We supply laboratories that run hundreds of small DNA tests at once in real-time cyclers read from above.
We need a single-use 384-well, full-skirted PCR plate for reactions up to 40 µL.

1. Volume: 2,000,000 plates a year. Mass: 32 g at most, since every plate becomes waste.
2. Foot to ANSI/SLAS 1 and 3: 127.76 × 85.48 mm ±0.25, corners R1.6 to 4.8, flange 2.41 mm high and at least 1.27 wide. Height: 12 mm at most.
3. The corner beside A24 must clear a 45° holder key filling 7 mm along each side.
4. Wells to ANSI/SLAS 4: pitch 4.5 mm, A1 at 12.13 and 8.99 mm from the edges, ±0.25. Pipette tips, 1 mm across at the end, go 8 mm down.
5. Surfaces touching the sample: low-binding, free of DNA and nucleases.
6. Cycler block: 110 × 74 mm, conical holes of 17.5° included, 1.8 mm across where the well ends sit. The floor around it lies at least 2 mm below those ends. Heat should cross the well wall within 1 s.
7. Hot lid: 105 °C, 300 N. Storage: down to −20 °C.
8. After the run, cycler pins push up with 90 N beside the block; the hand adds 10 N at most.
9. Sealing film: 0.1 mm thick, 115 × 76 mm, pressed on with up to 20 N, peeled at 12 N. Neighbouring wells must stay separate.
10. Robots squeeze the foot's long sides with 26 N. Their catches, 4 mm wide, enter 1 mm deep and 5 mm down from the top face, at ±40 mm on the long sides and ±32.5 on the ends (21 beside the keyed corner).
11. Hands pinch the long sides anywhere with 60 N.
12. Spun full, singly, at 2,000 × g in a flat bucket.
13. Twenty filled, sealed plates stack within 220 mm, shifting 0.3 mm a side at most, with no load on the film.
14. Wiped with 70% ethanol.

We are a labware maker with moulding, forming, welding, printing and clean-room packing, plus outside toolmakers, machinists, sheet-metal shops and film converters.

The designer's answer:

**Two jobs that want two plastics**

The wells must be thin, clean and quick to heat. What carries them must stay flat under a 105 °C lid and keep a 4.5 mm pitch across 103.5 mm. I first try the whole plate in polypropylene, which suits the sample. From 25 to 95 °C an end well moves 51.75 × 70 × 0.00014 = 0.51 mm from the centre, while the aluminium block's hole moves about 0.08. That is over 0.4 mm of mismatch on a cone that should seat freely. Polycarbonate expands about half as much, so the mismatch falls to roughly 0.17 mm, and it stays stiff above the lid's temperature. So I choose a white polycarbonate frame, with wells in clear medical polypropylene.

The wells could be moulded loose and pressed in, but that means 768 million insertions a year. They could be moulded into the frame as one sheet with 384 cups. Polypropylene shrinks about 1.6%, after the frame has done its own shrinking, so a joined sheet would try to shorten by 1.7 mm over the grid, dishing the deck. I mould 384 separate cups through the frame's holes in one shot, with no polypropylene between them.

**Forty microlitres in a 4.5 mm pitch**

I measure from the rim plane toward the foot. The block fixes a 17.5° cone, 1.8 mm across at the end. Carried straight up to the deck's underside, that cone would be 4.0 mm across, leaving webs of only 0.5 mm between the holes. So it stops 4.4 mm down, and above that the bore is almost straight, with 0.5° of draft from 2.9 mm. With a depth of 9.2 mm, the lead-in, upper bore and cone hold 3.5 + 25.2 + 17.2 = 45.9 µL to the brim. A 40 µL fill stands about 0.85 mm below the rim. The mouth opens to 3.1 mm over the first 0.5 mm to guide a pipette tip. Eight millimetres down the bore is still 1.72 mm, leaving 0.36 mm a side round a 1 mm tip.

The cone wall is 0.26 mm. Diffusion time is about thickness squared over diffusivity: 0.26² / 0.1 = 0.7 s. A 0.4 mm wall would take 1.6 s and miss the target. The floor is 0.3 mm.

Each rim is 3.9 mm across with a flat land 0.4 mm wide, and stands 0.5 mm above the deck. At the film, 0.6 mm of air separates neighbouring rims. Everything else on that face stays at least 0.2 mm below them.

**Holding a cup that will not bond**

Polypropylene does not stick to polycarbonate, so shape must hold it. Each hole is 3.45 to 3.50 mm across for 1.3 mm, then opens to 3.80 mm for the last 0.5 mm of deck. The rim covers the narrow part from above by 0.23 mm a side, and a shoulder covers it from below by 0.15. Shrinkage takes about 3.5 × 0.016 / 2 = 0.03 mm a side, leaving 0.12 at the shoulder. Along the axis, 1.3 × 0.016 = 0.02 mm of shrinkage pulls rim and shoulder tight. The sample never reaches the joint, because each cup is closed.

**A deck that is half holes**

The webs between holes narrow to 0.68 mm at the underside, so I make the deck 1.8 mm thick. A 3 mm deck would be stiffer but adds about 8 g and breaks the mass limit. The skirt is 1.5 mm thick and steps out to a foot with a 1.0 mm wall. The shoulder of the flange keeps a flat of about 1.47 mm beyond its root fillet. Inside, the skirt leaves 120.5 × 78.3 mm for the 110 × 74 block, and the cut corner still clears the block's corner by 1 mm.

The well tips end at 9.5 mm and the foot at 10.6, so the foot hangs 1.1 mm lower. With 2 mm of space around the block, the cones seat first.

The corner is cut 8 mm each way, which clears the 7 mm key by 0.7 mm. Eight windows, 4.4 mm wide and 5.8 mm down from the deck face, take the gripper catches. They open through the deck's edge, so the two mould halves can form them by closing on each other at the skirt's 3° draft, without slides.

**Keeping tips out of the plate below**

Left alone, the ledge inside one foot would land on the deck below at a pitch of 9.3 − 0.5 = 8.8 mm, driving 9.5 mm wells 0.7 mm past the rims. I put eight pads, 0.3 mm high, on the deck's edge and eight stepped lugs on the ledge. They set the pitch at 9.75 mm, so the tips stop 0.25 mm above the rims below. Each lug rests on 1.0 mm of pad, and its nose reaches 0.65 mm down beside it with 0.25 mm of play. The pads lie outside the film.

**Two shots**

At two million a year, injection moulding suits both pieces. The frame comes first. Four gates sit on the deck's end margins, clear of the foot's edges, and the melt runs from thick deck to thinner skirt to foot. All hole pins stand on the ejector half and the holes are drafted toward it. The deck grips those pins everywhere, so 96 small ejectors push between the wells and ten larger ones on the end margins.

The second shot feeds each well through its own gate in the middle of its tip. Melt flows evenly round the core pin without a weld line, and air leaves at the rim. There are no bought parts.

The order is: mould the frame, transfer it, mould the wells through it, strip the plate evenly, print the grid letters, inspect and leak-test every well, then stack and pack in the clean room.

**Check against the brief**

I hold the frame to 37 MPa, 0.6 of yield. Frame stresses are estimates still to be tested.

1. Mass: met, about 28 g against 32. Volume: not shown. Two million a year leaves 31.5 / 2 = 15.8 s a plate even round the clock, so cycle times and cavities must be worked out before tools are ordered.
2. Foot and height: met as drawn, 127.76 × 85.48 mm, R2 corners, 10.6 mm high against 12, flange 2.41 mm high and 1.47 wide against 1.27; moulded size to be measured.
3. Key: met, 0.7 mm clear.
4. Grid and tip access: met as drawn, A1 at 12.13 and 8.99 mm, tips 0.36 mm clear a side; moulded position to be measured.
5. Cleanliness: to be tested by lot. The frame never touches the sample, and no release agent is used.
6. Block: fit met cold, with 1.78 mm well ends in 1.8 mm holes and the foot 0.9 mm off the floor. The end wells' 0.17 mm mismatch when hot, and heat at 0.7 s, are to be tested.
7. Lid: 300 / 384 = 0.78 N a well if shared evenly, about 0.6 MPa on the thinnest ring near the tip. Flatness at 105 °C and toughness at −20 °C are to be tested.
8. Release: at a friction of 0.3 the wedged cones need 300 × (0.3 − 0.154) / (0.3 + 0.154) = 97 N. Less 90 N from the pins, plus the plate's weight, the hand gives about 7 N. To be tested, as a friction of 0.35 would leave the hand 27 N. The 10 N allowed is passed above 0.307, so the cones need an outer finish proven slicker than that, or the buyer must be asked for stronger pins. On a cycler without pins the plate must be peeled up from one end.
9. Film: the wells are separated by 0.6 mm. Sealing, peeling and the signal read from above through the film are to be tested. A hard press sags the unribbed deck until the middle tips touch the bench, so users should press over a support base. This stays open: the buyer must be asked whether every laboratory has one, and if not, the deck must be stiffened.
10. Gripper: catches fit as drawn, but with only 0.2 mm a side, so the moulded window positions are to be measured. The 26 N on the foot gives an estimated 29 MPa; to be tested.
11. Hand pinch: missed. At mid-height 60 N gives about 36 MPa, but on the foot alone it gives about 67, above yield, and my limit is reached there at about 33 N. This comes of keeping the deck light. Before release the frame must be stiffened, within the 4 g left under the mass limit, until 60 N on the foot stays within 37 MPa, and then tested as moulded. The model doesn't include this change yet and still has the unstiffened frame.
12. Spin: plate and liquid, 43 g, press down with about 850 N. The deck sags until tips share the load with the foot. I estimate 28 MPa, and 4 N on a tip; to be tested.
13. Stack: met as drawn, 19 × 9.75 + 10.6 = 196 mm against 220, with 0.25 mm of play a side against 0.3; the moulded play is to be measured. The tips clear the film by 0.15 mm, but a 0.1 mm gate mark leaves only 0.05, so gate height and deck flatness need control.
14. Ethanol: to be tested on loaded frames, as polycarbonate can craze under stress.

design.py (build123d, millimetres) builds the pieces and their assembly, and ends with product, the parts list, where each made piece names the folder of its shop programs. Its other words: bodies: what moves as one, the first standing still; joins: how the copies of a body hold; order: each copy with the way it comes from, and how far; yearly: how many are made in a year; spec: the ratings, loads, sizes and flows of such a product.

FILE: design.py
"""384-well full-skirted PCR plate: clear wells moulded singly through a white frame. It lies mouths down, tips up."""
from math import radians, sqrt, tan

from build123d import *


# Foot: ANSI/SLAS 1 footprint but for the cut corner, ANSI/SLAS 3 short flange
LENGTH, WIDTH, HEIGHT = 127.76, 85.48, 10.6
FLANGE_H, FLANGE_WALL, FLANGE_R, LEDGE_DEPTH = 2.41, 1.0, 2.0, 1.3
CUT_CORNER = 8  # beside well A24
DRAFT, SKIRT_DRAFT = 1, 3  # the skirt's is enough for the shut-offs that form the windows

# Deck and skirt
DECK_T, WALL, SKIRT_R, INSIDE_R, EDGE_R = 1.8, 1.5, 2.2, 1.2, 0.3
SKIRT_INSET = 1.8  # from the footprint, where the skirt meets the flange
WINDOW_W, WINDOW_H = 4.4, 5.8  # gripper windows
WINDOW_X, WINDOW_Y, CORNER_WINDOW_Y = 40, 32.5, 21  # the last stands clear of the cut corner
EJECTOR_D, EJECTOR_DEPTH, EJECTOR_X, EJECTOR_PITCH, EJECTORS = 3.5, 0.1, 56.5, 16, 5  # ejector marks
FIELD_EJECTOR_D = 1.5  # one amid every four wells, so that the deck leaves its pins flat
GATE_X, GATE_Y, GATE_D = 59, 12, 1.5  # gate marks on the deck's end margins, no higher than the pads

# Stacking: lugs in the foot sit on the pads of the plate below and close round them
PAD_X, PAD_Y, PAD_L, PAD_W, PAD_H = 49, 27, 3, 1.2, 0.3
LUG_W, LUG_LEAD_W, LUG_LEAD_H, STACK_PLAY = 1.0, 0.5, 0.25, 0.25  # the lugs, and their play a side
FILM_ROOM = 0.25  # between the tips and the rims below: film and a tip's gate mark take up to 0.1 each

# Wells: ANSI/SLAS 4 grid, A1 at 12.13 and 8.99 from the edges
COLUMNS, ROWS, PITCH = 24, 16, 4.5  # the printed row letters and column numbers are left off
RIM_D, RIM_H = 3.9, 0.5  # the rim that takes the sealing film
MOUTH_D, LEAD_IN, BORE_D, BORE_DRAFT = 3.1, 0.5, 2.9, 0.5  # the mouth tapers into the bore to guide a pipette tip
HOLE_D, ROOT_D = 3.8, 3.5
RIDGE_D, SHOULDER_H = 3.5, 0.5  # rim and shoulder shrink onto this ridge and lock the well
CONE_ANGLE = 17.5  # included; wedges in a 384-well cycler block until the cycler's pins lift it
CONE_WALL, FLOOR_T = 0.26, 0.3  # thin, to pass heat quickly
KNEE_Z, TIP_Z, TIP_R, FLOOR_R = 4.4, 9.5, 0.4, 0.25

DECK_Z = RIM_H
PAD_Z = DECK_Z - PAD_H
UNDER_Z = DECK_Z + DECK_T
RIDGE_Z = UNDER_Z - SHOULDER_H
FLANGE_Z = HEIGHT - FLANGE_H
LEDGE_Z = HEIGHT - LEDGE_DEPTH
STACK_PITCH = TIP_Z + FILM_ROOM
SEAT_Z = PAD_Z + STACK_PITCH


def lean(height, angle):
    return height * tan(radians(angle))


def skirt_inset(z):
    return SKIRT_INSET + lean(FLANGE_Z - z, SKIRT_DRAFT)


def bore_d(z):
    return BORE_D - 2 * lean(min(z, KNEE_Z) - LEAD_IN, BORE_DRAFT) - 2 * lean(max(z - KNEE_Z, 0), CONE_ANGLE / 2)


# The section of one well, as (diameter, z). The collar is also the hole in the deck, drafted toward the foot
RIM = [(RIM_D, 0), (RIM_D + 2 * lean(RIM_H, DRAFT), DECK_Z)]
COLLAR = [(RIDGE_D - 2 * lean(RIDGE_Z - DECK_Z, DRAFT), DECK_Z), (RIDGE_D, RIDGE_Z),
          (HOLE_D, RIDGE_Z), (HOLE_D + 2 * lean(SHOULDER_H, DRAFT), UNDER_Z)]
CONE = [(ROOT_D, UNDER_Z), *[(bore_d(z) + 2 * CONE_WALL, z) for z in (KNEE_Z, TIP_Z)]]
BORE = [(MOUTH_D, 0), *[(bore_d(z), z) for z in (LEAD_IN, KNEE_Z, TIP_Z - FLOOR_T)]]  # holds 46 microlitres to the brim


def well_grid():
    return GridLocations(PITCH, PITCH, COLUMNS, ROWS)


def gate_grid():
    return GridLocations(2 * GATE_X, 2 * GATE_Y, 2, 2)


def on_walls(x, y, corner_y):
    """Two places on each edge of the footprint, their Y pointing inward; corner_y is that beside the cut corner."""
    places = [Pos(at, side * WIDTH / 2) * Rot(Z=90 + 90 * side) for side in (-1, 1) for at in (-x, x)]
    places += [Pos(LENGTH / 2, at) * Rot(Z=90) for at in (-y, y)]
    return places + [Pos(-LENGTH / 2, at) * Rot(Z=-90) for at in (-y, corner_y)]


def turned(points, tip_radius=0):
    """A solid about Z through (diameter, z) points, its last edge rounded."""
    with BuildPart() as solid:
        with BuildSketch(Plane.XZ) as section:
            Polygon((0, points[0][1]), *[(d / 2, z) for d, z in points], (0, points[-1][1]), align=None)
            if tip_radius:
                fillet(section.vertices().group_by(Axis.Y)[-1].sort_by(Axis.X)[-1], tip_radius)
        revolve(axis=Axis.Z)
    return solid.part


def tier(top, bottom, inset, radius, angle):
    """The footprint with its cut corner, drawn in by inset at the top and narrowing toward the deck."""
    x, y, cut = LENGTH / 2 - inset, WIDTH / 2 - inset, CUT_CORNER - inset * (2 - sqrt(2))
    with BuildPart() as solid:
        with BuildSketch(Plane.XY.offset(bottom)):
            Polygon((-x, -y), (x, -y), (x, y), (cut - x, y), (-x, y - cut), align=None)
        extrude(amount=top - bottom)
        draft(solid.faces().filter_by(Axis.Z, reverse=True), Plane.XY.offset(top), -angle)
        fillet(solid.edges().group_by(Axis.Z)[1], radius)
    return solid.part


def across_wall(points, width, root_z, angle):
    """A section of (inset, z) points drawn along a wall, width wide at root_z, its two ends drafted."""
    with BuildPart() as solid:
        with BuildSketch(Plane.YZ):
            Polygon(*points, align=None)
        extrude(amount=width / 2, both=True)
        draft(solid.faces().filter_by(Axis.X), Plane.XY.offset(root_z), angle)
    return solid.part


def window():
    """A gripper window, in through the wall and the deck's edge."""
    top = DECK_Z + WINDOW_H
    return across_wall([(0, 0), (skirt_inset(0) + WALL, 0), (skirt_inset(top) + WALL, top), (0, top)], WINDOW_W, top, DRAFT)


def pad():
    """A stacking pad on the deck's edge, flush with the skirt and lower than the rims."""
    root, edge = DECK_Z + EDGE_R, skirt_inset(PAD_Z)
    points = [(edge, PAD_Z), (edge + PAD_W, PAD_Z), (edge + PAD_W + lean(root - PAD_Z, SKIRT_DRAFT), root), (skirt_inset(root), root)]
    return across_wall(points, PAD_L, DECK_Z, -SKIRT_DRAFT)


def lug():
    """A stepped rib on the ledge: its seat rests on a pad, and its nose, behind a lead-in, stands beside it."""
    nose = [(skirt_inset(z - STACK_PITCH) - STACK_PLAY, z) for z in (SEAT_Z, HEIGHT - LUG_LEAD_H)]
    points = [(FLANGE_WALL / 2, LEDGE_Z), *[(skirt_inset(z) + WALL, z) for z in (LEDGE_Z, SEAT_Z)], *nose,
              (nose[-1][0] - LUG_LEAD_W, HEIGHT), (FLANGE_WALL / 2, HEIGHT)]
    return across_wall(points, LUG_W, SEAT_Z, SKIRT_DRAFT)


def skirt_room():
    """The room inside foot and skirt, which takes the cycler's block."""
    with BuildPart() as room:
        add(tier(HEIGHT, LEDGE_Z, FLANGE_WALL, FLANGE_R - FLANGE_WALL, DRAFT))
        fillet(room.edges().group_by(Axis.Z)[0], EDGE_R)
        with Locations(on_walls(PAD_X, PAD_Y, PAD_Y)):
            add(lug(), mode=Mode.SUBTRACT)
        add(tier(LEDGE_Z, UNDER_Z, skirt_inset(LEDGE_Z) + WALL, INSIDE_R, SKIRT_DRAFT))
        with BuildSketch(Plane.XY.offset(UNDER_Z)):
            with GridLocations(2 * EJECTOR_X, EJECTOR_PITCH, 2, EJECTORS):
                Circle(EJECTOR_D / 2)
            with GridLocations(2 * PITCH, 2 * PITCH, COLUMNS // 2, ROWS // 2):
                Circle(FIELD_EJECTOR_D / 2)
        extrude(amount=-EJECTOR_DEPTH)
    return room.part


def frame_shell():
    """The frame without its well holes."""
    with BuildPart() as shell:
        add(tier(HEIGHT, FLANGE_Z, 0, FLANGE_R, DRAFT))
        add(tier(FLANGE_Z, DECK_Z, SKIRT_INSET, SKIRT_R, SKIRT_DRAFT))
        shoulder = shell.faces().filter_by(Axis.Z).sort_by(Axis.Z)[1]
        fillet(shell.edges().group_by(Axis.Z)[0] + shoulder.inner_wires()[0].edges(), EDGE_R)
        add(skirt_room(), mode=Mode.SUBTRACT)
        with Locations(on_walls(WINDOW_X, WINDOW_Y, CORNER_WINDOW_Y)):
            add(window(), mode=Mode.SUBTRACT)
        with Locations(on_walls(PAD_X, PAD_Y, PAD_Y)):
            add(pad())
        with gate_grid():
            add(turned([(GATE_D, PAD_Z), (GATE_D + 2 * lean(PAD_H, SKIRT_DRAFT), DECK_Z)]))
    return shell.part


def make_frame():
    with BuildPart() as frame:
        add(frame_shell())
        with well_grid():
            add(turned(COLLAR), mode=Mode.SUBTRACT)
    return frame.part


def make_well():
    with BuildPart() as well:
        add(turned(RIM + COLLAR + CONE, TIP_R))
        add(turned(BORE, FLOOR_R), mode=Mode.SUBTRACT)
    return well.part


if __name__ == "__main__":
    well = make_well()
    assembly = Compound(children=[
        Location() * make_frame(),  # Frame-1
        *[place * well for place in well_grid()],  # Well
    ])

WELLS = [f"Well-{n + 1}" for n in range(COLUMNS * ROWS)]  # the last is A1
GRAMS = 28
WEIGHT, LID, CYCLER_PINS, FRICTION = GRAMS / 100, 300, 90, 0.3  # newtons; PP on the block
WEDGED = LID * (FRICTION - lean(1, CONE_ANGLE / 2)) / (FRICTION + lean(1, CONE_ANGLE / 2))  # what frees the cones after the lid's load
GRIP = [0, skirt_inset(HEIGHT / 2) - WIDTH / 2, HEIGHT / 2]  # the middle of a long wall
FOOT = [0, -WIDTH / 2, HEIGHT - FLANGE_H / 2]
WELL_A1 = [(COLUMNS - 1) * PITCH / 2, (ROWS - 1) * PITCH / 2, 0]


def act(name, mate, by, curve, on_wells=False, source="estimated"):
    """The hand either moves the plate by its frame, or holds the frame and works on the wells."""
    where = {"grip": WELLS[-1], "at": WELL_A1, "hold": "Frame-1"} if on_wells else {"grip": "Frame-1", "at": GRIP}
    return {"act": name, "mate": mate, "from": curve[0][0], "to": curve[-1][0], **where, "by": by, "curve": curve, "source": source}


product = {
    "name": "384-well full-skirted PCR plate, 40 µL",
    "yearly": 2000000,
    "pieces": {
        "Frame": {"folder": "frame", "material": "PC", "finish": "white plastic"},
        "Well": {"folder": "well", "material": "PP medical", "finish": "clear"},
    },
    "bodies": {"plate": ["Frame-1", *WELLS]},
    "joins": [[copy, "Frame-1", "overmould"] for copy in WELLS],
    # The wells are not pushed in: all are moulded in place, in one shot
    "order": [{"put": ["Frame-1"]}, {"put": WELLS, "from": [0, 0, -1], "travel": HEIGHT + 5}],
    "spec": {
        "size": [LENGTH, WIDTH, HEIGHT], "grams": GRAMS,
        "mates": [["Frame-1", "SBS plate"], [WELLS[-1], "wells 384"]],
        "wetted": WELLS, "meets": ["water", "ethanol"], "range_c": [-20, 105], "rcf": 2000,
        "loads": [{"on": "Frame-1", "newtons": 60, "way": [0, 1, 0], "at": GRIP},  # a firm pinch
                  {"on": "Frame-1", "newtons": 26, "way": [0, 1, 0], "at": FOOT},  # a gripper's jaw
                  {"on": WELLS[-1], "newtons": LID / len(WELLS), "way": [0, 0, -1]}],  # its share of the block's push against the lid
        "acts": [
            act("lift", "bench", ["weight"], [[0, 0], [0.5, WEIGHT], [30, WEIGHT]], source="worked"),
            act("turn mouths up", "hand", ["weight"], [[0, 0], [90, 0.5], [180, 0]], source="worked"),
            act("plate grip", "robot gripper", ["stiffness of the skirt"], [[0, 0], [1.5, 0], [1.7, 20]], source="worked"),
            act("plate in nest", "SBS nest", ["the nest's spring clip"], [[0, 0], [2.5, 0], [3.5, 3], [5, 1.5]]),
            act("fill a well", "tip 10", ["liquid"], [[0, 0], [8, 0.05]], on_wells=True),
            act("press the film on", "sealing film", ["adhesive"], [[0, 0], [0.1, 5], [0.3, 20]], on_wells=True),
            act("heated lid clamp", "384-well cycler block", ["the lid's springs"], [[0, 0], [5, 0], [5.5, 40], [7, LID]], on_wells=True),
            act("pull off the block", "384-well cycler block", ["cones wedged in the block, less the push of the cycler's pins"],
                [[0, 0], [0.2, round(WEDGED - CYCLER_PINS + WEIGHT, 1)], [0.6, WEIGHT], [10, WEIGHT]], source="worked"),
            act("seal peel", "sealing film", ["adhesive"], [[0, 0], [5, 12], [15, 8], [105, 8], [110, 0]], on_wells=True),
        ],
    },
}
